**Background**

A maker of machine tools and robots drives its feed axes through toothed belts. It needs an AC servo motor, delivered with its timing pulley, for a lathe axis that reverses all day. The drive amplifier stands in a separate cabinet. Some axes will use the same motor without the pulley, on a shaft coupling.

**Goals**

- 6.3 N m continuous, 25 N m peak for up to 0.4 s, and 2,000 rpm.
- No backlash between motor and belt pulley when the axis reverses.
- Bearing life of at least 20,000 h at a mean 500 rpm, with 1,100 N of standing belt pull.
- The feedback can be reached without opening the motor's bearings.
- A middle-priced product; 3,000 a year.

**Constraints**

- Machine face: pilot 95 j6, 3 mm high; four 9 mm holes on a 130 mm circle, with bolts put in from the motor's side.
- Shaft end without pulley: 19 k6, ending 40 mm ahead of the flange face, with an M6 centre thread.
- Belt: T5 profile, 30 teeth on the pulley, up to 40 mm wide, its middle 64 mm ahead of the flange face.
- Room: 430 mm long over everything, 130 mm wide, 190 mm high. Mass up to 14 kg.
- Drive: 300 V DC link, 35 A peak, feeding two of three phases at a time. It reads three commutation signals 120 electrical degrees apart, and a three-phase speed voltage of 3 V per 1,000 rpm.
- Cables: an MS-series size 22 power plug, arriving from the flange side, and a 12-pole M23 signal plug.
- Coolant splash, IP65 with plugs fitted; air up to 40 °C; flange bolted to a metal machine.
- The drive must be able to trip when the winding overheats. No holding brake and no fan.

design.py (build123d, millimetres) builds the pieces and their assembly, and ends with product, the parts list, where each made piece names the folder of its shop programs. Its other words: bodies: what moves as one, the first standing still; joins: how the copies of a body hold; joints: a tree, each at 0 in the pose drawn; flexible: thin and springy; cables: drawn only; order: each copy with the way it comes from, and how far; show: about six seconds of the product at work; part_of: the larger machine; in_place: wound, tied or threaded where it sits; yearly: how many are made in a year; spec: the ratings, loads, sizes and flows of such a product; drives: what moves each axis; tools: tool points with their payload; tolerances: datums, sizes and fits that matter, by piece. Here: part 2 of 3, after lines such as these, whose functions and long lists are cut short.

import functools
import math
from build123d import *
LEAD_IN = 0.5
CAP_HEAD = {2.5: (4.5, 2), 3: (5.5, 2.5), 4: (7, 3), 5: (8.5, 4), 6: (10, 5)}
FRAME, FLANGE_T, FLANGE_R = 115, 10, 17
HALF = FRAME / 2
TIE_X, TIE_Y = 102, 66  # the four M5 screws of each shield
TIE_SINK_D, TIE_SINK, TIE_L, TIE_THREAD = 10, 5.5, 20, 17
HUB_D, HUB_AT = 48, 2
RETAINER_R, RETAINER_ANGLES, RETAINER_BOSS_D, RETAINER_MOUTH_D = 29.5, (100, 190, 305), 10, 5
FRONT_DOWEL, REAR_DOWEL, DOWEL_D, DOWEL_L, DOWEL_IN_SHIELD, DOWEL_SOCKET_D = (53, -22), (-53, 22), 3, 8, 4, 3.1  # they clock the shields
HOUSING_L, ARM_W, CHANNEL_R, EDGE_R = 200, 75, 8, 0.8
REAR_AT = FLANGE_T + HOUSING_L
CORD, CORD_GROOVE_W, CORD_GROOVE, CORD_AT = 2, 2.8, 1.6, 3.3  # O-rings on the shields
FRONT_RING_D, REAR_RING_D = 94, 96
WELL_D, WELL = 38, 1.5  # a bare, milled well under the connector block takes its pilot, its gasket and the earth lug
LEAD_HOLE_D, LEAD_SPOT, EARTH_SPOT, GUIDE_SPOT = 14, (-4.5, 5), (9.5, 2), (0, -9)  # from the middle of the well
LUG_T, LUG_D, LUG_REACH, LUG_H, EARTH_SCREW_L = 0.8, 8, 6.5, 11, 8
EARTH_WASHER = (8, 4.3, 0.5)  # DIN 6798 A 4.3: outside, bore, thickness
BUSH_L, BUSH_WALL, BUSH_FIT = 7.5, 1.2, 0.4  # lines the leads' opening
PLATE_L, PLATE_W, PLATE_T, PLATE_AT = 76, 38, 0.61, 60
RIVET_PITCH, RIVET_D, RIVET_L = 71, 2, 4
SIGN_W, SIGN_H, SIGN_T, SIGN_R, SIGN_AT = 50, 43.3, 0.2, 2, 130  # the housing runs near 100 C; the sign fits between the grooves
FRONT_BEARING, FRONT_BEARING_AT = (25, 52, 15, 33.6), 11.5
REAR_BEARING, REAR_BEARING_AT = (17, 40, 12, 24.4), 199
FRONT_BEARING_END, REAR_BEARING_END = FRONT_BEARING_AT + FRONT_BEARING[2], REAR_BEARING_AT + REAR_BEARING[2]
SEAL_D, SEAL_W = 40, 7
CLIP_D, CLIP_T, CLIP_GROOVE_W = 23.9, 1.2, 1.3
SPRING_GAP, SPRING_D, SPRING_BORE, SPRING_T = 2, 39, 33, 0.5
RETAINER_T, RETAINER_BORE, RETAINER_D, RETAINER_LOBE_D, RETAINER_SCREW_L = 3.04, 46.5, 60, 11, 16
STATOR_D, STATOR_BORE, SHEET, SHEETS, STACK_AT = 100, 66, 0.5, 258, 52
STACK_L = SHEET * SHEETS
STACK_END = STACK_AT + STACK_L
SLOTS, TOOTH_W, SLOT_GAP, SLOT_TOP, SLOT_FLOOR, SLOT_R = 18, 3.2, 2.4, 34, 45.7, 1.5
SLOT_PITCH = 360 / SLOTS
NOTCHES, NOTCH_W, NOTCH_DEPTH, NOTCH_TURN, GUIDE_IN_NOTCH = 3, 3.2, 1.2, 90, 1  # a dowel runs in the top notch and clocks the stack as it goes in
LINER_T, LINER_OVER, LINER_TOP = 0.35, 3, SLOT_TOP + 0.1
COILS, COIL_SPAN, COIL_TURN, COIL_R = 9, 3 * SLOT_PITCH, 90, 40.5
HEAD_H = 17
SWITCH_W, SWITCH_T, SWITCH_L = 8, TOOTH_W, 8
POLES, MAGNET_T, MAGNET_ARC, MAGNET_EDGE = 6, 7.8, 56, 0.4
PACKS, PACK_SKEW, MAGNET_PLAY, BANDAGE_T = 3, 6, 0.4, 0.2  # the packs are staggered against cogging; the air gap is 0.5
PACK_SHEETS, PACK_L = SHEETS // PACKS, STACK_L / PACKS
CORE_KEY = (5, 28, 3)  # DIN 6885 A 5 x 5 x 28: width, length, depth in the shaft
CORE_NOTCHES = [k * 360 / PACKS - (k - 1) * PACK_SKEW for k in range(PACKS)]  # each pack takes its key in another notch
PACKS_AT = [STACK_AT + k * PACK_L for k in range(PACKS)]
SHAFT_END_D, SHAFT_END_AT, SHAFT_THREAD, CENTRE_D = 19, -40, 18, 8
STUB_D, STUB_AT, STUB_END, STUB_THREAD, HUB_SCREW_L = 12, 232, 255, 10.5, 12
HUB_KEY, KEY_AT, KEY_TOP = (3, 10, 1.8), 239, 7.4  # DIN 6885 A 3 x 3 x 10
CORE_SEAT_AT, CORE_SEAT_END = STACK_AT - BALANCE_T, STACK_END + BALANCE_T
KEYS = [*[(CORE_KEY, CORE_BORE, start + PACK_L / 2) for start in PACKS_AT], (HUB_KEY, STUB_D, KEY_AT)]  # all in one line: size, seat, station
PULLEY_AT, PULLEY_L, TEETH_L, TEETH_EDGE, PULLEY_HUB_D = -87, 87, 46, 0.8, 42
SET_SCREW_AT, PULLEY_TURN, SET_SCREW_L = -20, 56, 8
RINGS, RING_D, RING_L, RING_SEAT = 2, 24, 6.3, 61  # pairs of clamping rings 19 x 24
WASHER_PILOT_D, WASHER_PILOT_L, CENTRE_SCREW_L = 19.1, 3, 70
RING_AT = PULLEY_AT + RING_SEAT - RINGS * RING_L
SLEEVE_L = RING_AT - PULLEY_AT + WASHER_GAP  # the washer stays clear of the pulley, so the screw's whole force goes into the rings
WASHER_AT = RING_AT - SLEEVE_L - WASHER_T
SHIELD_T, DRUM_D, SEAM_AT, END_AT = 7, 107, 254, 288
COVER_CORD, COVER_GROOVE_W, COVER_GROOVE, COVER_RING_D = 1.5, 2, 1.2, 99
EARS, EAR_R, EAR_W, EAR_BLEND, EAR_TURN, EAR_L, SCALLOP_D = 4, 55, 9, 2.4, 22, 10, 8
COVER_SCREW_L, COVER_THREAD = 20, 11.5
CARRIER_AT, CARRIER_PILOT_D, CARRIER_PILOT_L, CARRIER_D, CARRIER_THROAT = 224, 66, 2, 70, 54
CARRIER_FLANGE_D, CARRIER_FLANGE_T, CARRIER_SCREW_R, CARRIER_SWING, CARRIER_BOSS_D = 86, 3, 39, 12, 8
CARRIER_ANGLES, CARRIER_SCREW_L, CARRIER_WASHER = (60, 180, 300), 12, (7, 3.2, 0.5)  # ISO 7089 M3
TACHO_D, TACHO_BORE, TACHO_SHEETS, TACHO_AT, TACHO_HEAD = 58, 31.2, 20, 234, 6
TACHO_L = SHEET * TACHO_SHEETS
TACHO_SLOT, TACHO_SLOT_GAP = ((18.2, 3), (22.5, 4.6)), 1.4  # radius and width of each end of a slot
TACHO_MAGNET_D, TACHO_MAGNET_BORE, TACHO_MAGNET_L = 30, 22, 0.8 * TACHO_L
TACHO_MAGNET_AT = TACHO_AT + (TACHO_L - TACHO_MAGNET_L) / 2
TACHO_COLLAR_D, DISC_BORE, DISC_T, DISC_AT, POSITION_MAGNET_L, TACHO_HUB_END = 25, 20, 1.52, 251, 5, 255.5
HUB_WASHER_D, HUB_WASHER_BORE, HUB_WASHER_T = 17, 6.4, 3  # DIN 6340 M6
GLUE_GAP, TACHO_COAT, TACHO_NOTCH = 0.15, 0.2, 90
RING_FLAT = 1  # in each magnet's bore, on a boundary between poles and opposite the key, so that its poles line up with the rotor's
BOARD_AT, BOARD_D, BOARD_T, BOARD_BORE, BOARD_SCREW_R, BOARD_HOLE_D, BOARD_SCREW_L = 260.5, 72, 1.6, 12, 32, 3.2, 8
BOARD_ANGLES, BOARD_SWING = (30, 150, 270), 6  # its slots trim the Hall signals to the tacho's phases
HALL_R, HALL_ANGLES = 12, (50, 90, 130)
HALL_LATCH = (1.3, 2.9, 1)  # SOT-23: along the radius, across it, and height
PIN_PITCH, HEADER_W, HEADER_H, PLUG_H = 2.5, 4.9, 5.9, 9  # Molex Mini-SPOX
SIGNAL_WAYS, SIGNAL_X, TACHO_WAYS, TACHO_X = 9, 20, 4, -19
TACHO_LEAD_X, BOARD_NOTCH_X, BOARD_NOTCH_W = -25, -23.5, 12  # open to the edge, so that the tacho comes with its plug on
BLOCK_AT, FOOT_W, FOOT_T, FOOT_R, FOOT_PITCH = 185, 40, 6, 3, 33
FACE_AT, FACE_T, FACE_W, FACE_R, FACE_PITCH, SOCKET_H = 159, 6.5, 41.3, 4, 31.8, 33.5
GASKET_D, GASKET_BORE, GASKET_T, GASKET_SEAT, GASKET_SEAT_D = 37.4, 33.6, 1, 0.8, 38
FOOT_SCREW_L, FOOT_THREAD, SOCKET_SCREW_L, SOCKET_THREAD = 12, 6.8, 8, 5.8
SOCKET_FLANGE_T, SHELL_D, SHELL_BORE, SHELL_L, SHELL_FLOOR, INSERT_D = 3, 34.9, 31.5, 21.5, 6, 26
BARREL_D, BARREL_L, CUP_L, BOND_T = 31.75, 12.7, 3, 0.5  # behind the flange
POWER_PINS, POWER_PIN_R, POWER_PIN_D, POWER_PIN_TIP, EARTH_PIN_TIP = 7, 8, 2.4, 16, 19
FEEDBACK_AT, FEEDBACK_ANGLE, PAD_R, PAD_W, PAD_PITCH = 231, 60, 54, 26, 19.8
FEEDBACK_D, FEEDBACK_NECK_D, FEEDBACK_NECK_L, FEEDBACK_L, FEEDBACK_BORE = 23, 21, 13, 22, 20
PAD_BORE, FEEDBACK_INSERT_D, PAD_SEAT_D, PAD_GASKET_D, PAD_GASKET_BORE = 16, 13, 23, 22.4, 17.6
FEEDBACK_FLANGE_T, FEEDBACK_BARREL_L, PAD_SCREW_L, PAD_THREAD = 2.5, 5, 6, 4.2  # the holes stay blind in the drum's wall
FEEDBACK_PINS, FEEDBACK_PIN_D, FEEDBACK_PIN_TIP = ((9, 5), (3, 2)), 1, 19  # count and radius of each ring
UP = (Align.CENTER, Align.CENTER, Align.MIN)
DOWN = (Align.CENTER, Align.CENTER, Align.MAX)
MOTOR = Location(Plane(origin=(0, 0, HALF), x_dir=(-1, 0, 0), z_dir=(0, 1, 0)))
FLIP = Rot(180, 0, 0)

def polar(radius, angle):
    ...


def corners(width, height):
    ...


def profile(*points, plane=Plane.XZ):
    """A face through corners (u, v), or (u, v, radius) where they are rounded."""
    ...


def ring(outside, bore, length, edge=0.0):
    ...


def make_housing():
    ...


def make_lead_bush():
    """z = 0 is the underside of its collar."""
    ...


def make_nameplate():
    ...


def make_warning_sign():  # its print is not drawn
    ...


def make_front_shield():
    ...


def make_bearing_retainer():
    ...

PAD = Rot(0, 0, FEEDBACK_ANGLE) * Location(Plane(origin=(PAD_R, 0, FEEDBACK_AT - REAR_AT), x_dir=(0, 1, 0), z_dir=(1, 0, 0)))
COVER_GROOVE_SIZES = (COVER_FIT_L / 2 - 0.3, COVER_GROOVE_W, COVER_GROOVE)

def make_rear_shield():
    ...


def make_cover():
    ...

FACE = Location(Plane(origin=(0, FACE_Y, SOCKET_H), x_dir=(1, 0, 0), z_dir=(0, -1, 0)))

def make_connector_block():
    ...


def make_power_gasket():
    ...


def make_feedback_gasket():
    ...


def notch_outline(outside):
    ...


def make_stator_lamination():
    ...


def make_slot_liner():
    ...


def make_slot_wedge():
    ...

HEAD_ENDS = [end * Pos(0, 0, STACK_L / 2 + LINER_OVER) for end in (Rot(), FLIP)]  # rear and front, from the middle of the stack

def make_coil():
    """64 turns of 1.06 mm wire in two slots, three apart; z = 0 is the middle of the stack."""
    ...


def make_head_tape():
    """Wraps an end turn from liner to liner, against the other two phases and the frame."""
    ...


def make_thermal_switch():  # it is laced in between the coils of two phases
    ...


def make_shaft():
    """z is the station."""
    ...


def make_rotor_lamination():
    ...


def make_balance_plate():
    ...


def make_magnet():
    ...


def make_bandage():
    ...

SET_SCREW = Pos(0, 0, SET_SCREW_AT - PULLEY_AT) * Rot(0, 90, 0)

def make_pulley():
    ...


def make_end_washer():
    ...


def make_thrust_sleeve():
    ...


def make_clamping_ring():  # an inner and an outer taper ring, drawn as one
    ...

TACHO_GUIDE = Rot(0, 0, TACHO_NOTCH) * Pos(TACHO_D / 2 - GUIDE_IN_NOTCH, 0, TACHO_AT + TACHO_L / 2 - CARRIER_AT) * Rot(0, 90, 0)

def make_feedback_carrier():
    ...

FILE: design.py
def tacho_slot(inset=0.0):
    (near, narrow), (far, wide) = ends = [(radius, width - 2 * inset) for radius, width in TACHO_SLOT]
    slope = math.degrees(math.asin((wide - narrow) / 2 / (far - near)))
    a, b = (Vector(r, 0) + Vector(*polar(d / 2, 90 + slope)) for r, d in ends)
    with BuildSketch() as slot:
        with BuildLine():
            Line(a, b)
            ThreePointArc(b, (far + wide / 2, 0), (b.X, -b.Y))
            Line((b.X, -b.Y), (a.X, -a.Y))
            ThreePointArc((a.X, -a.Y), (near - narrow / 2, 0), a)
        make_face()
    return slot.sketch


def make_tacho_lamination():
    with BuildPart() as lamination:
        with BuildSketch():
            Circle((TACHO_D - GLUE_GAP) / 2)
            Circle(TACHO_BORE / 2, mode=Mode.SUBTRACT)
            with PolarLocations(0, SLOTS):
                add(tacho_slot(), mode=Mode.SUBTRACT)
            with PolarLocations(TACHO_BORE / 2, SLOTS):
                Rectangle(4, TACHO_SLOT_GAP, mode=Mode.SUBTRACT)
            with Locations(Rot(0, 0, TACHO_NOTCH)):
                add(profile(*notch_outline(TACHO_D), plane=Plane.XY), mode=Mode.SUBTRACT)
        extrude(amount=SHEET)
    return lamination.part


def make_tacho_insulation():
    """A coat in the slots and on both ends of the stack; z = 0 is the stack's middle."""
    with BuildPart() as coat:
        with BuildSketch(), PolarLocations(0, SLOTS):
            add(tacho_slot())
        extrude(amount=TACHO_L / 2, both=True)
        with Locations(Pos(0, 0, TACHO_L / 2), FLIP * Pos(0, 0, TACHO_L / 2)):
            add(ring(CARRIER_THROAT - 1, TACHO_BORE, TACHO_COAT))
        with BuildSketch():
            with PolarLocations(0, SLOTS):
                add(tacho_slot(TACHO_COAT))
            with PolarLocations(TACHO_BORE / 2, SLOTS):
                Rectangle(4, TACHO_SLOT_GAP)
        extrude(amount=TACHO_L, both=True, mode=Mode.SUBTRACT)
    return coat.part


def make_tacho_winding():  # nine coils in star, drawn as one
    inner, outer = TACHO_BORE / 2 + 0.6, CARRIER_THROAT / 2 - 1
    with BuildPart() as winding:
        with BuildSketch(), PolarLocations(0, SLOTS):
            add(tacho_slot(TACHO_COAT))
        extrude(amount=TACHO_L / 2 + 1, both=True)
        for way in (1, -1):
            near, far = way * (TACHO_L / 2 + 0.5), way * (TACHO_L / 2 + TACHO_HEAD)
            revolve(profile((inner, near), (outer, near), (outer, far, 2.5), (inner, far, 2.5)), Axis.Z)
    return winding.part


def make_tacho_hub():
    bore, collar, seat, nose = STUB_D / 2, TACHO_COLLAR_D / 2, (TACHO_MAGNET_BORE - GLUE_GAP) / 2, (DISC_BORE - GLUE_GAP) / 2
    stop, step, end = TACHO_MAGNET_AT - STUB_AT, DISC_AT - STUB_AT, TACHO_HUB_END - STUB_AT
    with BuildPart() as hub:
        revolve(profile(
            (bore + LEAD_IN, 0), (collar, 0), (collar, stop), (seat, stop), (seat, step - 0.3), (seat - 0.3, step), (nose, step),
            (nose, end - LEAD_IN), (nose - LEAD_IN, end), (bore, end), (bore, LEAD_IN)), Axis.Z)
        Box(KEY_TOP, HUB_KEY[0], end, align=(Align.MIN, Align.CENTER, Align.MIN), mode=Mode.SUBTRACT)
        with Locations((RING_FLAT - seat, 0, stop), (RING_FLAT - nose, 0, step)):  # the flats that clock the two magnets
            Box(2 * RING_FLAT, TACHO_COLLAR_D, end, align=(Align.MAX, Align.CENTER, Align.MIN), mode=Mode.SUBTRACT)
    return hub.part


def ring_magnet(bore, length):
    with BuildSketch() as hole:
        Circle(bore / 2)
        split(bisect_by=Plane.YZ.offset(RING_FLAT - bore / 2))
    with BuildPart() as magnet:
        with BuildSketch():
            Circle(TACHO_MAGNET_D / 2)
            add(hole.sketch, mode=Mode.SUBTRACT)
        extrude(amount=length)
        chamfer(magnet.edges().filter_by(Plane.XY), 0.3)
    return magnet.part


def make_tacho_magnet():
    return ring_magnet(TACHO_MAGNET_BORE, TACHO_MAGNET_L)


def make_position_magnet():
    return ring_magnet(DISC_BORE, POSITION_MAGNET_L)


def make_screening_disc():
    return ring(TACHO_MAGNET_D, DISC_BORE + 0.1, DISC_T)


def make_hall_board():
    with BuildPart() as board:
        with BuildSketch():
            Circle(BOARD_D / 2)
            Circle(BOARD_BORE / 2, mode=Mode.SUBTRACT)
            for angle in BOARD_ANGLES:
                SlotArc(Edge.make_circle(BOARD_SCREW_R, start_angle=angle - BOARD_SWING, end_angle=angle + BOARD_SWING), BOARD_HOLE_D, mode=Mode.SUBTRACT)
            with Locations((BOARD_NOTCH_X, 0)):  # for the tacho's leads
                RectangleRounded(BOARD_D / 2, BOARD_NOTCH_W, 1, align=(Align.MAX, Align.CENTER), mode=Mode.SUBTRACT)
        extrude(amount=BOARD_T)
    return board.part


def make_hall_latch():  # it hangs under the board, over the position magnet
    with BuildPart() as latch:
        Box(*HALL_LATCH, align=DOWN)
    return latch.part


def make_header(ways):
    length = (ways + 1) * PIN_PITCH
    with BuildPart() as header:
        Box(HEADER_W, length, HEADER_H, align=UP)
        with Locations((0, 0, 2)):
            Box(HEADER_W - 1.6, length - 1.6, HEADER_H, align=UP, mode=Mode.SUBTRACT)
            Box(HEADER_W, 1.5, HEADER_H, align=(Align.MIN, Align.CENTER, Align.MIN), mode=Mode.SUBTRACT)  # keyway
    return header.part


def make_plug(ways):
    length = (ways + 1) * PIN_PITCH
    with BuildPart() as plug:
        with Locations((0, 0, 2)):
            Box(HEADER_W - 1.6, length - 1.6, PLUG_H - 2, align=UP)
            Box(HEADER_W / 2, 1.3, PLUG_H - 2, align=(Align.MIN, Align.CENTER, Align.MIN))  # key
    return plug.part


# Sockets; z points out of the motor, from the back of the flange

POWER_PIN_ANGLES = [180 + k * 360 / POWER_PINS for k in range(POWER_PINS)]
POWER_PIN_SPOTS = [polar(POWER_PIN_R, a) for a in POWER_PIN_ANGLES] + [(0, 0)]
EARTH_PIN = 5
FEEDBACK_PIN_SPOTS = [polar(radius, 90 + k * 360 / count) for count, radius in FEEDBACK_PINS for k in range(count)]
CUP_END, FEEDBACK_CUP_END = -BARREL_L - CUP_L, -FEEDBACK_BARREL_L - CUP_L


def socket_flange(width, radius, pitch, hole):
    with BuildSketch() as flange:
        RectangleRounded(width, width, radius)
        with GridLocations(pitch, pitch, 2, 2):
            Circle(hole / 2, mode=Mode.SUBTRACT)
    return flange.sketch


def make_power_socket():  # its coupling thread is plain
    shell, bore, collar = SHELL_D / 2, SHELL_BORE / 2, SOCKET_FLANGE_T + 2
    with BuildPart() as socket:
        extrude(socket_flange(FACE_W, FACE_R, FACE_PITCH, 3.2), SOCKET_FLANGE_T)
        revolve(profile(
            (0, -BARREL_L), (BARREL_D / 2 - LEAD_IN, -BARREL_L), (BARREL_D / 2, LEAD_IN - BARREL_L), (BARREL_D / 2, 1), (shell + 1, 1), (shell + 1, collar), (shell, collar), (shell, SHELL_L - 0.7), (shell - 0.7, SHELL_L),
            (bore + 0.3, SHELL_L), (bore, SHELL_L - 0.3), (bore, SHELL_FLOOR), (0, SHELL_FLOOR)), Axis.Z)
        Hole(INSERT_D / 2)
        with Locations((0, 0.7 - bore, SHELL_FLOOR)):  # polarising key
            Cylinder(1, SHELL_L - SHELL_FLOOR - 1, align=UP)
    return socket.part


def make_insert(diameter, back, face, spots, pin):
    with BuildPart() as insert:
        with BuildSketch(Plane.XY.offset(-back)):
            Circle(diameter / 2)
            with Locations(*spots):
                Circle(pin / 2, mode=Mode.SUBTRACT)
        extrude(amount=back + face)
    return insert.part


def make_pin(diameter, cup, tip):
    with BuildPart() as pin:
        revolve(profile((0, cup), (diameter / 2, cup), (diameter / 2, tip, 0.4 * diameter), (0, tip)), Axis.Z)
    return pin.part


def make_earth_pin():
    """It leads the others, and a strap along x bonds it to the back of the shell."""
    with BuildPart() as pin:
        add(make_pin(POWER_PIN_D, CUP_END, EARTH_PIN_TIP))
        with Locations((0, 0, -BARREL_L)):
            Box(INSERT_D / 2 + 1.5 - POWER_PIN_R, POWER_PIN_D - 0.4, BOND_T, align=(Align.MIN, Align.CENTER, Align.MAX))
    return pin.part


def make_feedback_socket():  # its coupling thread is plain
    neck, thread, bore, barrel = FEEDBACK_NECK_D / 2, FEEDBACK_D / 2, FEEDBACK_BORE / 2, PAD_BORE / 2 - 0.2
    with BuildPart() as socket:
        extrude(socket_flange(PAD_W, FOOT_R, PAD_PITCH, 2.7), FEEDBACK_FLANGE_T)
        revolve(profile(
            (0, -FEEDBACK_BARREL_L), (barrel, -FEEDBACK_BARREL_L), (barrel, 1), (neck, 1), (neck, FEEDBACK_NECK_L), (thread, FEEDBACK_NECK_L + 0.5), (thread, FEEDBACK_L - 0.5), (thread - 0.5, FEEDBACK_L),
            (bore, FEEDBACK_L), (bore, FEEDBACK_NECK_L + 1), (bore - 1, FEEDBACK_NECK_L), (0, FEEDBACK_NECK_L)), Axis.Z)
        Hole(FEEDBACK_INSERT_D / 2)
        with Locations((0, bore - 0.3, FEEDBACK_NECK_L)):  # polarising key
            Cylinder(0.8, FEEDBACK_L - FEEDBACK_NECK_L - 1, align=UP)
    return socket.part


def make_earth_lug():
    with BuildPart() as lug:
        with BuildSketch():
            Circle(LUG_D / 2)
            Rectangle(LUG_REACH, 3.6, align=(Align.MIN, Align.CENTER))
            Circle(4.3 / 2, mode=Mode.SUBTRACT)
        extrude(amount=LUG_T)
        with Locations((LUG_REACH, 0)):
            Cylinder(2, LUG_H, align=UP)
    return lug.part


# Standard parts


def make_cap_screw(size, length):
    head, key = CAP_HEAD[size]
    with BuildPart() as screw:
        revolve(profile((0, -length), (0.38 * size, -length), (size / 2, 0.12 * size - length), (size / 2, 0), (head / 2, 0), (head / 2, 0.9 * size), (0.45 * head, size), (0, size)), Axis.Z)
        with BuildSketch(Plane.XY.offset(size)):
            RegularPolygon(key / 2, 6, major_radius=False)
        extrude(amount=-0.55 * size, mode=Mode.SUBTRACT)
    return screw.part


def make_retainer_screw():
    with BuildPart() as screw:
        with BuildSketch(Plane.XZ):
            with BuildLine():
                Polyline((1.55, 2.2), (0, 2.2), (0, -RETAINER_SCREW_L), (1.55, -RETAINER_SCREW_L), (2, 0.5 - RETAINER_SCREW_L), (2, 0), (3.8, 0), (3.8, 0.35))
                RadiusArc((3.8, 0.35), (1.55, 2.2), -4.8)
            make_face()
        revolve(axis=Axis.Z)
        with BuildSketch(Plane.XY.offset(2.2)):
            RegularPolygon(1.25, 6, major_radius=False)
        extrude(amount=-1.3, mode=Mode.SUBTRACT)
    return screw.part


def make_set_screw():
    with BuildPart() as screw:
        revolve(profile((0, -SET_SCREW_L), (2.4, -SET_SCREW_L), (3, 0.6 - SET_SCREW_L), (3, 0), (0, 0)), Axis.Z)
        with BuildSketch():
            RegularPolygon(1.5, 6, major_radius=False)
        extrude(amount=-2.3, mode=Mode.SUBTRACT)
    return screw.part


def make_drive_rivet():
    with BuildPart() as rivet:
        with BuildSketch(Plane.XZ):
            with BuildLine():
                Polyline((0, 1.3), (0, -RIVET_L), (RIVET_D / 2, -RIVET_L), (RIVET_D / 2, 0), (1.8, 0))
                TangentArc((0, 1.3), (1.8, 0), tangent=(1, 0))
            make_face()
        revolve(axis=Axis.Z)
    return rivet.part


def make_dowel():
    with BuildPart() as dowel:
        Cylinder(DOWEL_D / 2, DOWEL_L, align=UP)
        chamfer(dowel.edges().filter_by(GeomType.CIRCLE), 0.3)
    return dowel.part


def make_key(width, length):
    with BuildPart() as key:
        with BuildSketch(Plane.YZ):
            SlotOverall(length, width, rotation=90)
        extrude(amount=width)
    return key.part


def make_inner_ring(bearing):
    bore, _, width, race = bearing
    with BuildPart() as inner:
        add(ring(race, bore, width, 0.3))
        with Locations((0, 0, width / 2)):  # the raceway
            Torus(race / 2 + width / 6, width / 4 + 0.05, mode=Mode.SUBTRACT)
    return inner.part


def make_outer_ring(bearing):
    _, outside, width, race = bearing
    with BuildPart() as outer:
        add(ring(outside, race + 0.6, width, 0.3))
        with Locations((0, 0, width / 2)):  # the row of balls
            Torus(race / 2 + width / 6, width / 4)
    return outer.part


def make_o_ring(bore, cord):
    with BuildPart() as o_ring:
        Torus((bore + cord) / 2, cord / 2)
    return o_ring.part


def make_shaft_seal():
    lip, rim = FRONT_BEARING[0] / 2, SEAL_D / 2
    with BuildPart() as seal:
        revolve(profile(
            (rim, 0), (rim, SEAL_W), (lip + 0.8, SEAL_W), (lip + 0.8, 3.5), (lip - 0.1, 2.2), (lip + 1, 1), (lip + 3, 1, 0.6), (lip + 3, SEAL_W - 1.6, 0.8),
            (rim - 2, SEAL_W - 1.6, 0.8), (rim - 2, 0)), Axis.Z)
    return seal.part


def make_circlip():
    with BuildPart() as clip:
        with BuildSketch():
            with Locations((-0.5, 0)):
                Circle(CLIP_D / 2 + 2.5)
            with Locations((CLIP_D / 2 + 1.8, 0)):
                RectangleRounded(4.4, 9, 1.5)
            Circle(CLIP_D / 2, mode=Mode.SUBTRACT)
            Rectangle(CLIP_D, 1.2, align=(Align.MIN, Align.CENTER), mode=Mode.SUBTRACT)
            with Locations((CLIP_D / 2 + 2, 2.5), (CLIP_D / 2 + 2, -2.5)):
                Circle(1, mode=Mode.SUBTRACT)
        extrude(amount=CLIP_T)
    return clip.part


def make_wave_spring():
    rise, steps = (SPRING_GAP + 0.2 - SPRING_T) / 2, 6
    with BuildPart() as spring:
        for wave in range(3):
            for k in range(2 * steps + 1):
                with BuildSketch(Plane.XZ.rotated((0, 0, 120 * wave + 60 * k / steps))), Locations(((SPRING_D + SPRING_BORE) / 4, SPRING_GAP / 2 + rise * math.cos(math.pi * k / steps))):
                    Rectangle((SPRING_D - SPRING_BORE) / 2, SPRING_T)
            loft()
    return spring.part


# Places


def at(station, turn=0.0):
    return MOTOR * Pos(0, 0, station) * Rot(0, 0, turn)


def spot(place, x=0.0, y=0.0, z=0.0):
    return [round(v, 2) for v in (place * Pos(x, y, z)).position]


def way(place, x, y, z):
    return [round(v, 4) for v in (place * Pos(x, y, z)).position - place.position]


BLOCK = Pos(0, BLOCK_AT, FRAME)
POWER = BLOCK * FACE
FEEDBACK = at(REAR_AT) * PAD
BOARD_TOP = at(BOARD_AT + BOARD_T, FEEDBACK_ANGLE)
PULLEY = at(PULLEY_AT, PULLEY_TURN)
NAMEPLATE = Location(Plane(origin=(HALF, PLATE_AT, HALF), x_dir=(0, 1, 0), z_dir=(1, 0, 0)))
WELL_FLOOR = BLOCK * Pos(0, 0, -WELL)
EARTH = WELL_FLOOR * Pos(*EARTH_SPOT, EARTH_WASHER[2]) * Rot(0, 0, -90)  # under the lug
BUSH = WELL_FLOOR * Pos(*LEAD_SPOT)
KEY_PLACES = [at(station) * Pos(seat / 2 - depth, 0) for (_, _, depth), seat, station in KEYS]
MAGNET_PLACES = [at(start + MAGNET_PLAY / 2, (k + 0.5) * 360 / POLES - notch) for start, notch in zip(PACKS_AT, CORE_NOTCHES) for k in range(POLES)]
SWITCH = at(STACK_END + 0.5, COIL_TURN) * Pos(COIL_R, 0)
COIL_PLACES = [at(STACK_AT + STACK_L / 2, COIL_TURN + k * 360 / COILS) for k in range(COILS)]

if __name__ == "__main__":
    stator_sheet, rotor_sheet, tacho_sheet = make_stator_lamination(), make_rotor_lamination(), make_tacho_lamination()
    liner, wedge, coil, magnet, balance_plate = make_slot_liner(), make_slot_wedge(), make_coil(), make_magnet(), make_balance_plate()
    dowel, rivet, gasket, retainer_screw = make_dowel(), make_drive_rivet(), make_power_gasket(), make_retainer_screw()
    front_screw, rear_screw, cover_screw = make_cap_screw(5, TIE_L), make_cap_screw(5, TIE_L), make_cap_screw(4, COVER_SCREW_L)
    foot_screw, socket_screw, pad_screw = make_cap_screw(3, FOOT_SCREW_L), make_cap_screw(3, SOCKET_SCREW_L), make_cap_screw(2.5, PAD_SCREW_L)
    clamping_ring, carrier_washer = make_clamping_ring(), ring(*CARRIER_WASHER)
    carrier_screw, board_screw = make_cap_screw(3, CARRIER_SCREW_L), make_cap_screw(3, BOARD_SCREW_L)
    power_pin, feedback_pin = make_pin(POWER_PIN_D, CUP_END, POWER_PIN_TIP), make_pin(FEEDBACK_PIN_D, FEEDBACK_CUP_END, FEEDBACK_PIN_TIP)
    head_tape, core_key, earth_washer, hall_latch = make_head_tape(), make_key(*CORE_KEY[:2]), ring(*EARTH_WASHER), make_hall_latch()
    assembly = Compound(children=[
        at(FLANGE_T) * make_housing(),  # Housing-1
        at(0) * make_front_shield(),  # Front shield-1
        at(REAR_AT) * make_rear_shield(),  # Rear shield-1
        at(SEAM_AT) * make_cover(),  # Cover-1
        *[at(TIE_SINK) * Pos(x, y) * FLIP * front_screw for x, y in corners(TIE_X, TIE_Y)],  # Front screw
        *[at(REAR_AT + SHIELD_T) * Pos(x, y) * rear_screw for x, y in corners(TIE_X, TIE_Y)],  # Rear screw
        *[at(SEAM_AT + EAR_L, EAR_TURN + k * 360 / EARS) * Pos(EAR_R, 0) * cover_screw for k in range(EARS)],  # Cover screw
        at(FLANGE_T - DOWEL_IN_SHIELD) * Pos(*FRONT_DOWEL) * dowel,  # Dowel-1
        at(REAR_AT + DOWEL_IN_SHIELD - DOWEL_L) * Pos(*REAR_DOWEL) * dowel,  # Dowel-2
        BLOCK * Pos(*GUIDE_SPOT, STATOR_D / 2 - GUIDE_IN_NOTCH - HALF) * dowel,  # Dowel-3
        at(CARRIER_AT, FEEDBACK_ANGLE) * TACHO_GUIDE * dowel,  # Dowel-4
        BUSH * make_lead_bush(),  # Lead bush-1
        at(FLANGE_T + CORD_AT) * make_o_ring(FRONT_RING_D, CORD),  # Front O-ring-1
        at(REAR_AT - CORD_AT) * make_o_ring(REAR_RING_D, CORD),  # Rear O-ring-1
        at(SEAM_AT + COVER_GROOVE_SIZES[0]) * make_o_ring(COVER_RING_D, COVER_CORD),  # Cover O-ring-1
        NAMEPLATE * make_nameplate(),  # Nameplate-1
        *[NAMEPLATE * Pos(side * RIVET_PITCH / 2, 0, PLATE_T) * rivet for side in (-1, 1)],  # Drive rivet
        NAMEPLATE * Pos(SIGN_AT - PLATE_AT, 0) * make_warning_sign(),  # Warning sign-1
        *[at(STACK_AT + k * SHEET) * stator_sheet for k in range(SHEETS)],  # Stator lamination
        *[at(STACK_AT - LINER_OVER, k * SLOT_PITCH) * liner for k in range(SLOTS)],  # Slot liner
        *[at(STACK_AT - LINER_OVER, k * SLOT_PITCH) * wedge for k in range(SLOTS)],  # Slot wedge
        *[place * coil for place in COIL_PLACES],  # Coil
        *[place * end * head_tape for place in COIL_PLACES for end in HEAD_ENDS],  # Head tape
        SWITCH * make_thermal_switch(),  # Thermal switch-1
        at(0) * make_shaft(),  # Shaft-1
        *[place * core_key for place in KEY_PLACES[:PACKS]],  # Core key
        *[at(start + k * SHEET, -notch) * rotor_sheet for start, notch in zip(PACKS_AT, CORE_NOTCHES) for k in range(PACK_SHEETS)],  # Rotor lamination
        *[at(s) * balance_plate for s in (CORE_SEAT_AT, STACK_END)],  # Balance plate
        *[place * magnet for place in MAGNET_PLACES],  # Magnet
        at(STACK_AT) * make_bandage(),  # Bandage-1
        at(FRONT_BEARING_AT) * make_inner_ring(FRONT_BEARING),  # Front bearing inner ring-1
        at(FRONT_BEARING_AT) * make_outer_ring(FRONT_BEARING),  # Front bearing outer ring-1
        at(REAR_BEARING_AT) * make_inner_ring(REAR_BEARING),  # Rear bearing inner ring-1
        at(REAR_BEARING_AT) * make_outer_ring(REAR_BEARING),  # Rear bearing outer ring-1
        at(FRONT_BEARING_AT - CLIP_T) * make_circlip(),  # Circlip-1
        at(FRONT_BEARING_END) * make_bearing_retainer(),  # Bearing retainer-1
        *[at(FRONT_BEARING_END + RETAINER_T, a) * Pos(RETAINER_R, 0) * retainer_screw for a in RETAINER_ANGLES],  # Retainer screw
        at(REAR_BEARING_END) * make_wave_spring(),  # Wave spring-1
        at(HUB_AT) * make_shaft_seal(),  # Shaft seal-1
        PULLEY * make_pulley(),  # Pulley-1
        PULLEY * SET_SCREW * Pos(0, 0, SHAFT_END_D / 2 + SET_SCREW_L) * make_set_screw(),  # Set screw-1
        *[at(RING_AT + k * RING_L) * clamping_ring for k in range(RINGS)],  # Clamping ring
        at(RING_AT - SLEEVE_L) * make_thrust_sleeve(),  # Thrust sleeve-1

        at(WASHER_AT) * make_end_washer(),  # End washer-1
        at(WASHER_AT) * FLIP * make_cap_screw(6, CENTRE_SCREW_L),  # Central screw-1
        at(CARRIER_AT, FEEDBACK_ANGLE) * make_feedback_carrier(),  # Feedback carrier-1
        *[at(CARRIER_AT + CARRIER_FLANGE_T, FEEDBACK_ANGLE + a) * Pos(CARRIER_SCREW_R, 0) * carrier_washer for a in CARRIER_ANGLES],  # Carrier washer
        *[at(CARRIER_AT + CARRIER_FLANGE_T + CARRIER_WASHER[2], FEEDBACK_ANGLE + a) * Pos(CARRIER_SCREW_R, 0) * carrier_screw for a in CARRIER_ANGLES],  # Carrier screw
        *[at(TACHO_AT + k * SHEET, FEEDBACK_ANGLE) * tacho_sheet for k in range(TACHO_SHEETS)],  # Tacho lamination
        at(TACHO_AT + TACHO_L / 2) * make_tacho_insulation(),  # Tacho insulation-1
        at(TACHO_AT + TACHO_L / 2) * make_tacho_winding(),  # Tacho winding-1
        KEY_PLACES[-1] * make_key(*HUB_KEY[:2]),  # Key-1
        at(STUB_AT) * make_tacho_hub(),  # Tacho hub-1
        at(TACHO_MAGNET_AT) * make_tacho_magnet(),  # Tacho magnet-1
        at(DISC_AT) * make_screening_disc(),  # Screening disc-1
        at(DISC_AT + DISC_T) * make_position_magnet(),  # Position magnet-1
        at(TACHO_HUB_END) * ring(HUB_WASHER_D, HUB_WASHER_BORE, HUB_WASHER_T),  # Hub washer-1
        at(TACHO_HUB_END + HUB_WASHER_T) * make_cap_screw(6, HUB_SCREW_L),  # Hub screw-1
        at(BOARD_AT, FEEDBACK_ANGLE) * make_hall_board(),  # Hall board-1
        *[at(BOARD_AT, FEEDBACK_ANGLE + a) * Pos(HALL_R, 0) * hall_latch for a in HALL_ANGLES],  # Hall latch
        *[BOARD_TOP * Pos(*polar(BOARD_SCREW_R, a)) * board_screw for a in BOARD_ANGLES],  # Board screw
        BOARD_TOP * Pos(SIGNAL_X, 0) * make_header(SIGNAL_WAYS),  # Signal header-1
        BOARD_TOP * Pos(SIGNAL_X, 0) * make_plug(SIGNAL_WAYS),  # Signal plug-1
        BOARD_TOP * Pos(TACHO_X, 0) * make_header(TACHO_WAYS),  # Tacho header-1
        BOARD_TOP * Pos(TACHO_X, 0) * make_plug(TACHO_WAYS),  # Tacho plug-1
        BLOCK * make_connector_block(),  # Connector block-1
        *[seat * gasket for seat in (WELL_FLOOR, POWER * Pos(0, 0, -GASKET_SEAT))],  # Power gasket
        *[BLOCK * Pos(x, y, FOOT_T) * foot_screw for x, y in corners(FOOT_PITCH, FOOT_PITCH)],  # Foot screw
        EARTH * make_earth_lug(),  # Earth lug-1
        *[EARTH * Pos(0, 0, z) * earth_washer for z in (-EARTH_WASHER[2], LUG_T)],  # Earth washer
        EARTH * Pos(0, 0, LUG_T + EARTH_WASHER[2]) * make_cap_screw(4, EARTH_SCREW_L),  # Earth screw-1
        POWER * make_power_socket(),  # Power socket-1
        POWER * make_insert(INSERT_D, BARREL_L, SHELL_FLOOR - 0.5, POWER_PIN_SPOTS, POWER_PIN_D),  # Power insert-1
        *[POWER * Pos(*p) * power_pin for k, p in enumerate(POWER_PIN_SPOTS) if k != EARTH_PIN],  # Power pin
        POWER * Pos(*POWER_PIN_SPOTS[EARTH_PIN]) * Rot(0, 0, POWER_PIN_ANGLES[EARTH_PIN]) * make_earth_pin(),  # Earth pin-1
        *[POWER * Pos(x, y, SOCKET_FLANGE_T) * socket_screw for x, y in corners(FACE_PITCH, FACE_PITCH)],  # Socket screw
        FEEDBACK * Pos(0, 0, -GASKET_SEAT) * make_feedback_gasket(),  # Feedback gasket-1
        FEEDBACK * make_feedback_socket(),  # Feedback socket-1
        FEEDBACK * make_insert(FEEDBACK_INSERT_D, FEEDBACK_BARREL_L, FEEDBACK_NECK_L + 1, FEEDBACK_PIN_SPOTS, FEEDBACK_PIN_D),  # Feedback insert-1
        *[FEEDBACK * Pos(*p) * feedback_pin for p in FEEDBACK_PIN_SPOTS],  # Feedback pin
        *[FEEDBACK * Pos(x, y, FEEDBACK_FLANGE_T) * pad_screw for x, y in corners(PAD_PITCH, PAD_PITCH)],  # Feedback screw
    ])


def copies(name, count):
    return [f"{name}-{k + 1}" for k in range(count)]


def put(names, direction, travel):
    return {"put": [names] if isinstance(names, str) else names, "from": direction, "travel": travel}


def made(folder, material, finish):
    return {"folder": folder, "material": material, "finish": finish}


def bought(name, material, finish, grams):
    return {"bought": name, "material": material, "finish": finish, "grams": grams}


def lead(d, colour, *points):
    return {"d": d, "finish": f"{colour} plastic", "through": [["stator", *p] for p in points]}


def power_lead(d, colour, start, pin, before=()):
    """Up from the winding or the earth lug, through the block, and forward into a pin's solder cup."""
    end, above = spot(POWER, *POWER_PIN_SPOTS[pin], CUP_END), [*start[:2], max(start[2], FRAME) + 2]
    return lead(d, colour, *before, (start, UPWARD), (above, UPWARD), (end, FRONT))


def phase_lead(colour, pin, angle, radius, in_bush):
    """From the first coil of a phase, at an angle and a radius on its rear head, to its own place in the lead bush."""
    mouth = spot(BUSH, *in_bush, -BUSH_L)
    start = spot(at(mouth[1], angle), radius)
    heading = (Vector(mouth) - Vector(start)).normalized()
    return power_lead(2.6, colour, mouth, pin, [(start, [round(v, 4) for v in heading])])


def coil_link(first, last, radius):
    """Sleeved wire over the rear winding heads, from the end of one coil to the start of a later one."""
    start, end = (COIL_TURN + k * 360 / COILS for k in (first, last))
    crown, over = STACK_END + LINER_OVER + HEAD_H - 1, STACK_END + LINER_OVER + HEAD_H + 1.5
    run = [(spot(at(over, a), radius), way(at(over, a), 0, 1, 0)) for a in (start + 10, (start + end) / 2, end - 10)]
    return lead(1.4, "#e6d9a8", (spot(at(crown, start + 3), radius), REAR), *run, (spot(at(crown, end - 3), radius), FRONT))


def signal_lead(k, pin, colour):
    """From the board's plug, round the board's edge, to the feedback socket."""
    y, (across, along), run = (k - (SIGNAL_WAYS - 1) / 2) * PIN_PITCH, FEEDBACK_PIN_SPOTS[pin], BOARD_D / 2 + 4.5
    loop, z = (run - SIGNAL_X) / 2, FEEDBACK_AT + along - BOARD_AT - BOARD_T
    return lead(
        1, colour, (spot(BOARD_TOP, SIGNAL_X, y, PLUG_H), REAR), (spot(BOARD_TOP, SIGNAL_X + loop, y, PLUG_H + loop), OUTWARD), (spot(BOARD_TOP, run, y, PLUG_H), FRONT),
        (spot(BOARD_TOP, run, across, z + PAD_R + FEEDBACK_CUP_END - run), FRONT), (spot(FEEDBACK, across, along, FEEDBACK_CUP_END), OUTWARD))


def tacho_lead(k, colour):
    """From the tacho's winding, through the notch in the board, to its plug."""
    y, loop = (k - (TACHO_WAYS - 1) / 2) * PIN_PITCH, (TACHO_X - TACHO_LEAD_X) / 2
    return lead(
        0.8, colour, (spot(at(TACHO_AT + TACHO_L + TACHO_HEAD - 1, FEEDBACK_ANGLE), TACHO_LEAD_X, y), REAR), (spot(BOARD_TOP, TACHO_LEAD_X, y, PLUG_H + 1), REAR),
        (spot(BOARD_TOP, TACHO_LEAD_X + loop, y, PLUG_H + 1 + loop), OUTWARD), (spot(BOARD_TOP, TACHO_X, y, PLUG_H), FRONT))


FRONT, REAR, UPWARD, OUTWARD = [0, -1, 0], [0, 1, 0], [0, 0, 1], way(FEEDBACK, 0, 0, 1)
PAINT, DIE_CAST, LAMINATION = "#e3e2dc paint", "aluminium A380", "electrical steel M400-50A"
POWER_SOCKET, FEEDBACK_SOCKET = "power receptacle MS3102 22-23P, 8 pins, 23 A 500 V, earth pin bonded to the shell", "signal receptacle M23, 12 pins, 7 A 150 V"
STATOR_SHEETS, ROTOR_SHEETS, TACHO_STACK = copies("Stator lamination", SHEETS), copies("Rotor lamination", SHEETS), copies("Tacho lamination", TACHO_SHEETS)
LINERS, WEDGES, COIL_SET, MAGNETS = copies("Slot liner", SLOTS), copies("Slot wedge", SLOTS), copies("Coil", COILS), copies("Magnet", POLES * PACKS)
TAPES, ROTOR_PACKS = copies("Head tape", 2 * COILS), [ROTOR_SHEETS[k * PACK_SHEETS:(k + 1) * PACK_SHEETS] for k in range(PACKS)]
POWER_UNIT = ["Power socket-1", "Power insert-1", "Earth pin-1", *copies("Power pin", POWER_PINS)]
FEEDBACK_UNIT = ["Feedback socket-1", "Feedback insert-1", *copies("Feedback pin", len(FEEDBACK_PIN_SPOTS))]
FIRST_SLOT = round((COIL_TURN - COIL_SPAN / 2) / SLOT_PITCH)
COIL_SLOTS = [(coil, (FIRST_SLOT + 2 * k + step) % SLOTS) for k, coil in enumerate(COIL_SET) for step in (0, 3)]
LOCKED = (
    (["Central screw-1", "Hub screw-1"], "Shaft-1"), (["Set screw-1"], "Pulley-1"), (copies("Retainer screw", 3), "Front shield-1"),
    ([*copies("Front screw", 4), *copies("Rear screw", 4)], "Housing-1"), (copies("Carrier screw", 3), "Rear shield-1"), (copies("Board screw", 3), "Feedback carrier-1"))
SIGNAL_PINS = sorted((0, 1, 2, 3, 6, 7, 8, 10, 11), key=lambda pin: FEEDBACK_PIN_SPOTS[pin][0])
SIGNAL_COLOURS = ("red", "blue", "yellow", "green", "white", "brown", "grey", "pink", "black")

product = {
    "name": "AC servo motor MAC 071C with timing pulley",
    "yearly": 3000,
    "part_of": "machine tool or robot axis",
    "pieces": {
        "Housing": made("housing", "aluminium 6063-T6", PAINT),
        "Front shield": {**made("front_shield", DIE_CAST, "aluminium"), "inside": PAINT},  # painted too, all but the flange face and the fits
        "Rear shield": made("rear_shield", DIE_CAST, PAINT),
        "Cover": made("cover", DIE_CAST, PAINT),
        "Connector block": made("connector_block", DIE_CAST, PAINT),
        "Nameplate": made("nameplate", "aluminium 5052-H32", "#2b2b28 paint"),
        "Stator lamination": made("stator_lamination", LAMINATION, "steel"),
        "Slot liner": made("slot_liner", "PET", "white plastic"),  # liners and wedges are DMD, polyester film between saturated polyester fleeces: class F, 155 C (IEC 60626)
        "Slot wedge": made("slot_wedge", "PET", "#e6d9a8 plastic"),
        "Shaft": made("shaft", "steel C45", "steel"),
        "Rotor lamination": made("rotor_lamination", LAMINATION, "steel"),
        "Balance plate": made("balance_plate", "aluminium 6061-T6", "aluminium"),
        "Bearing retainer": made("bearing_retainer", "mild steel S235", "zinc steel"),
        "Pulley": made("pulley", "steel C45", "#756e67 steel"),
        "Thrust sleeve": made("thrust_sleeve", "free-cutting steel 11SMnPb30", "steel"),
        "End washer": made("end_washer", "steel C45", "#8c8782 steel"),
        "Feedback carrier": made("feedback_carrier", "aluminium 6061-T6", "aluminium"),
        "Tacho lamination": made("tacho_lamination", LAMINATION, "steel"),
        "Tacho hub": made("tacho_hub", "free-cutting steel 11SMnPb30", "steel"),
        "Screening disc": made("screening_disc", "steel DC01", "zinc steel"),
        "Hall board": made("hall_board", "FR4", "green plastic"),
        "Power gasket": made("power_gasket", "rubber FKM", "black rubber"),
        "Feedback gasket": made("feedback_gasket", "rubber FKM", "black rubber"),
        "Lead bush": made("lead_bush", "silicone", "#a5432f rubber"),
        "Coil": bought("enamelled copper wire 1.06 mm, class F, 64 turns", "copper", "copper", 194),
        "Head tape": bought("glass cloth insulating tape, half lapped to 0.2 mm, class F, 3 kV", "glass fibre", "#e8dcb0 plastic", 0.6),
        "Tacho insulation": bought("epoxy resin insulating powder, fused on 0.2 mm thick, class F", "epoxy resin", "#3f6f9a plastic", 1.5),
        "Tacho winding": bought("enamelled copper wire 0.4 mm, class F, 72 turns a slot", "copper", "copper", 52),
        "Thermal switch": bought("bimetal thermal switch 145 C, normally closed, 2.5 A", "PBT-GF30", "black plastic", 1),
        "Magnet": bought("ferrite arc magnet R32.3 x R24.5 x 42.6, remanence 0.43 T, coercivity 400 kA/m", "ferrite", "#3a3a3c paint", 45),
        "Bandage": bought("glass banding tape 0.2 mm, class F", "glass fibre", "#c9b26b plastic", 10),
        "Tacho magnet": bought("ferrite ring magnet 30 x 22 x 8, six poles, magnetised to the flat in its bore", "ferrite", "#3a3a3c paint", 13),
        "Position magnet": bought("ferrite ring magnet 30 x 20 x 5, six poles on its face, magnetised to the flat in its bore", "ferrite", "#3a3a3c paint", 10),
        # Both bearings are ordered as 2Z/C3: shielded, with the larger clearance that their tight seats take up, and polyurea grease for 150 C
        "Front bearing inner ring": {"bought": "BEARING 6205"},
        "Front bearing outer ring": {"bought": "BEARING 6205"},
        "Rear bearing inner ring": {"bought": "BEARING 6203"},
        "Rear bearing outer ring": {"bought": "BEARING 6203"},
        "Circlip": {**bought("circlip DIN 471 25 x 1.2", "spring steel", "blackened steel", 1.9), "flexible": True},
        "Wave spring": {**bought("wave spring washer for bearing 6203, 39 x 33 x 0.5, free height 3.5, 100 N at 2", "spring steel", "blackened steel", 1.3), "flexible": True},
        "Shaft seal": bought("radial shaft seal DIN 3760 A 25 x 40 x 7 FKM", "rubber FKM", "#5a2c20 rubber", 9),
        "Front O-ring": {"bought": f"ORING {FRONT_RING_D}x{CORD}", "material": "rubber FKM"},
        "Rear O-ring": {"bought": f"ORING {REAR_RING_D}x{CORD}", "material": "rubber FKM"},
        "Cover O-ring": {"bought": f"ORING {COVER_RING_D}x{COVER_CORD}", "material": "rubber FKM"},
        "Clamping ring": bought("slit taper clamping ring pair 19 x 24 x 6.3", "spring steel", "steel", 8),
        "Key": bought("parallel key DIN 6885 A 3 x 3 x 10", "steel C45", "steel", 0.7),
        "Core key": bought("parallel key DIN 6885 A 5 x 5 x 28", "steel C45", "steel", 5.3),
        "Dowel": {"bought": f"ISO2338 {DOWEL_D}x{DOWEL_L}"},
        "Drive rivet": bought("grooved drive rivet ISO 8746 2 x 4", "steel", "zinc steel", 0.2),
        "Warning sign": bought("self-adhesive polyester sign ISO 7010 W017, hot surface, 50 mm, 150 C", "PET", "#f5c400 plastic", 0.3),
        "Hub washer": bought("hardened washer DIN 6340 6.4 x 17 x 3", "steel", "blackened steel", 4.6),
        "Carrier washer": {"bought": "ISO7089 M3"},
        "Earth washer": bought("serrated lock washer DIN 6798 A 4.3", "spring steel", "zinc steel", 0.2),
        "Earth lug": bought("ring terminal M4 for 1.5 mm2, bent 90 degrees", "copper", "tin", 1),
        "Hall latch": bought("Hall latch SOT-23, for 15 V supply, 150 C", "epoxy resin", "black plastic", 0.01),
        "Signal header": bought("Molex Mini-SPOX header, 9 pins, 3 A, 105 C", "PA6", "white plastic", 1),
        "Signal plug": bought("Molex Mini-SPOX plug, 9 ways, 3 A, 105 C", "PA6", "white plastic", 1),
        "Tacho header": bought("Molex Mini-SPOX header, 4 pins, 3 A, 105 C", "PA6", "white plastic", 0.5),
        "Tacho plug": bought("Molex Mini-SPOX plug, 4 ways, 3 A, 105 C", "PA6", "white plastic", 0.5),
        "Power socket": bought(POWER_SOCKET, "brass", "nickel", 68),
        "Power insert": bought(POWER_SOCKET, "bakelite", "black plastic", 8),
        "Power pin": bought(POWER_SOCKET, "brass", "silver", 0.9),
        "Earth pin": bought(POWER_SOCKET, "brass", "silver", 1),
        "Feedback socket": bought(FEEDBACK_SOCKET, "brass", "nickel", 40),
        "Feedback insert": bought(FEEDBACK_SOCKET, "PBT-GF30", "#33503c plastic", 4),
        "Feedback pin": bought(FEEDBACK_SOCKET, "brass", "gold", 0.2),
        "Front screw": {"bought": f"ISO4762 M5x{TIE_L}", "finish": "blackened steel"},
        "Rear screw": {"bought": f"ISO4762 M5x{TIE_L}", "finish": PAINT},  # the closed motor is sprayed as a whole, outside screws and all
        "Cover screw": {"bought": f"ISO4762 M4x{COVER_SCREW_L}", "finish": PAINT},
        "Retainer screw": {"bought": f"ISO7380 M4x{RETAINER_SCREW_L}", "finish": "blackened steel"},
        "Central screw": {"bought": f"ISO4762 M6x{CENTRE_SCREW_L}", "finish": "blackened steel"},
        "Set screw": {"bought": f"ISO4026 M6x{SET_SCREW_L}", "finish": "blackened steel"},
        "Carrier screw": {"bought": f"ISO4762 M3x{CARRIER_SCREW_L}"},
        "Board screw": {"bought": f"ISO4762 M3x{BOARD_SCREW_L}"},
        "Hub screw": {"bought": f"ISO4762 M6x{HUB_SCREW_L}"},
        "Foot screw": {"bought": f"ISO4762 M3x{FOOT_SCREW_L}", "finish": PAINT},
        "Earth screw": {"bought": f"ISO4762 M4x{EARTH_SCREW_L}"},
        "Socket screw": {"bought": f"ISO4762 M3x{SOCKET_SCREW_L}", "finish": PAINT},
        "Feedback screw": {"bought": f"ISO4762 M2.5x{PAD_SCREW_L}", "finish": PAINT},
    },
    "bodies": {
        "stator": ["Housing-1"],
        "rotor": [
            "Shaft-1", *copies("Core key", PACKS), *ROTOR_SHEETS, *copies("Balance plate", 2), *MAGNETS, "Bandage-1", "Front bearing inner ring-1", "Rear bearing inner ring-1", "Circlip-1",
            "Pulley-1", "Set screw-1", *copies("Clamping ring", RINGS), "Thrust sleeve-1", "End washer-1", "Central screw-1",
            "Key-1", "Tacho hub-1", "Tacho magnet-1", "Screening disc-1", "Position magnet-1", "Hub washer-1", "Hub screw-1"],
    },
    "joins": [
        *[[sheet, "Housing-1", "press"] for sheet in STATOR_SHEETS],  # the hot housing shrinks onto the stack
        *[[a, b, "glue"] for a, b in zip(STATOR_SHEETS, STATOR_SHEETS[1:])],  # bonding varnish
        *[[liner, STATOR_SHEETS[SHEETS // 2], "glue"] for liner in LINERS],
        *[[coil, LINERS[slot], "glue"] for coil, slot in COIL_SLOTS],
        *[[coil, WEDGES[slot], "glue"] for coil, slot in COIL_SLOTS],
        *[[tape, COIL_SET[k // 2], "glue"] for k, tape in enumerate(TAPES)],
        ["Thermal switch-1", LINERS[COIL_TURN // round(SLOT_PITCH)], "glue"],
        *[[sheet, "Shaft-1", "press"] for sheet in ROTOR_SHEETS],
        *[[a, b, "glue"] for pack in ROTOR_PACKS for a, b in zip(pack, pack[1:])],  # bonding varnish
        *[[plate, "Shaft-1", "press"] for plate in copies("Balance plate", 2)],
        *[[magnet, ROTOR_PACKS[k // POLES][PACK_SHEETS // 2], "glue"] for k, magnet in enumerate(MAGNETS)],
        *[["Bandage-1", magnet, "glue"] for magnet in MAGNETS],
        ["Front bearing inner ring-1", "Shaft-1", "press"],
        ["Rear bearing inner ring-1", "Shaft-1", "press"],
        ["Circlip-1", "Shaft-1", "snap"],
        ["Shaft seal-1", "Front shield-1", "press"],
        ["Dowel-1", "Front shield-1", "press"],
        ["Dowel-2", "Rear shield-1", "press"],
        ["Dowel-3", "Housing-1", "press"],
        ["Dowel-4", "Feedback carrier-1", "press"],
        ["Lead bush-1", "Housing-1", "press"],
        *[[rivet, "Housing-1", "press"] for rivet in copies("Drive rivet", 2)],
        ["Warning sign-1", "Housing-1", "glue"],
        *[[sheet, "Feedback carrier-1", "glue"] for sheet in TACHO_STACK],
        *[["Tacho insulation-1", piece, "glue"] for piece in (TACHO_STACK[TACHO_SHEETS // 2], "Tacho winding-1")],
        *[[piece, "Tacho hub-1", "glue"] for piece in ("Tacho magnet-1", "Screening disc-1", "Position magnet-1")],
        *[[screw, thread, "glue"] for screws, thread in LOCKED for screw in screws],  # medium thread locker, which also seals the retainer's holes
        ["Signal header-1", "Hall board-1", "solder"],
        ["Tacho header-1", "Hall board-1", "solder"],
        *[[latch, "Hall board-1", "solder"] for latch in copies("Hall latch", len(HALL_ANGLES))],
        ["Signal plug-1", "Signal header-1", "press"],  # both plugs hold by their contacts and a friction latch
        ["Tacho plug-1", "Tacho header-1", "press"],
    ],
    "joints": [{"name": "shaft", "type": "hinge", "on": "stator", "moves": "rotor", "at": [0, 0, HALF], "axis": FRONT}],
    # 192 turns a phase give 1.05 N m/A cold and 0.91 warm: 7 A continuous, and 25.9 N m warm at 35 A, where the iron saturates; 220 V induced at 2,000 rpm.
    # 2.9 ohm between phases lose 190 W warm: in air of 40 C the winding reaches 113 C and the housing 100 C.
    "drives": [{"joint": "shaft", "by": [STATOR_SHEETS[SHEETS // 2], MAGNETS[POLES]], "rated": 6.3, "peak": 25, "speed": 2000 * 6, "brake": False}],
    "tools": [{"on": "Pulley-1", "at": [0, PULLEY_AT + TEETH_L / 2, HALF], "payload_kg": 112}],  # no payload: this is the tensioned belt's pull of 1,100 N
    # The drive stands in a cabinet; every lead ends at one of the two sockets.
    # Motor: three phases from the drive's 300 V link, 7 A, 35 A peak for 0.4 s, fused and limited there; power socket, 1.5 mm2 leads, star point in the winding head.
    # Earth: the power socket's long pin, 1.5 mm2, to a lug between toothed washers on the housing's bare well; the pin's strap bonds the shell, and the shell the block.
    # Thermal switch: the drive's 24 V input, 10 mA, two power socket pins. It and the cabinet's stop button drop the drive's contactor.
    # Hall board: 15 V, under 60 mA, from the drive; supply, ground and three signals on ways 1 to 5 of the signal plug, to the feedback socket.
    # Tacho: 3 V per 1,000 rpm; three phases and star point by the tacho plug and the board to ways 6 to 9. There is no brake and no fan.
    # The leads are laced to the winding head and have 40 mm to spare for soldering the sockets; they are drawn taut
    "cables": [
        phase_lead("black", 0, COIL_TURN - 9, COIL_R + 2.5, (-2.5, -3.3)),
        phase_lead("brown", 3, COIL_TURN + 8, COIL_R + 4.5, (2.5, 2.5)),
        phase_lead("grey", 6, COIL_TURN - 7, COIL_R + 5, (-1, 3.3)),
        power_lead(2.6, "#9acd32", spot(EARTH, LUG_REACH, 0, LUG_H), EARTH_PIN),
        *[coil_link(k, k + 3, COIL_R + 2 * (k % 3 - 1)) for k in range(-1, COILS - 4)],  # three coils in series in each phase
        *[coil_link(k, k + 1, COIL_R + 2 * (k % 3 - 1)) for k in (COILS - 4, COILS - 3)],  # star point
        power_lead(1.2, "white", spot(SWITCH, SWITCH_W / 2, -0.8, SWITCH_L - 2.5), 2),
        power_lead(1.2, "white", spot(SWITCH, SWITCH_W / 2, -0.8, SWITCH_L - 1), 7),
        *[signal_lead(k, pin, SIGNAL_COLOURS[k]) for k, pin in enumerate(SIGNAL_PINS)],
        *[tacho_lead(k, colour) for k, colour in enumerate(SIGNAL_COLOURS[-TACHO_WAYS:])],
    ],
    "order": [
        {"put": ["Housing-1"]},
        put("Dowel-3", UPWARD, 15),
        {"group": "wound stator", "steps": [
            {"put": STATOR_SHEETS[:1]},
            *[put(sheet, REAR, 2) for sheet in STATOR_SHEETS[1:]],
            put(LINERS, REAR, STACK_L + 10),
            put(WEDGES, REAR, STACK_L + 10),  # the inserter draws wedges and coils in at one stroke, before the heads are formed
            *[{"put": [coil], "in_place": "wound"} for coil in COIL_SET],
            {"put": TAPES, "in_place": "wound"},
            put("Thermal switch-1", UPWARD, 20)]},
        put("@wound stator", REAR, HOUSING_L),
        put("Lead bush-1", UPWARD, 15),
        {"group": "front end", "steps": [
            {"put": ["Front shield-1"]},
            put(["Front bearing inner ring-1", "Front bearing outer ring-1"], REAR, 25),
            put("Bearing retainer-1", REAR, 15),
            put(copies("Retainer screw", 3), REAR, 25),
            put(["Dowel-1", "Front O-ring-1"], REAR, 30)]},
        *[{"group": f"rotor pack {k + 1}", "steps": [{"put": pack[:1]}, *[put(sheet, REAR, 2) for sheet in pack[1:]]]} for k, pack in enumerate(ROTOR_PACKS)],
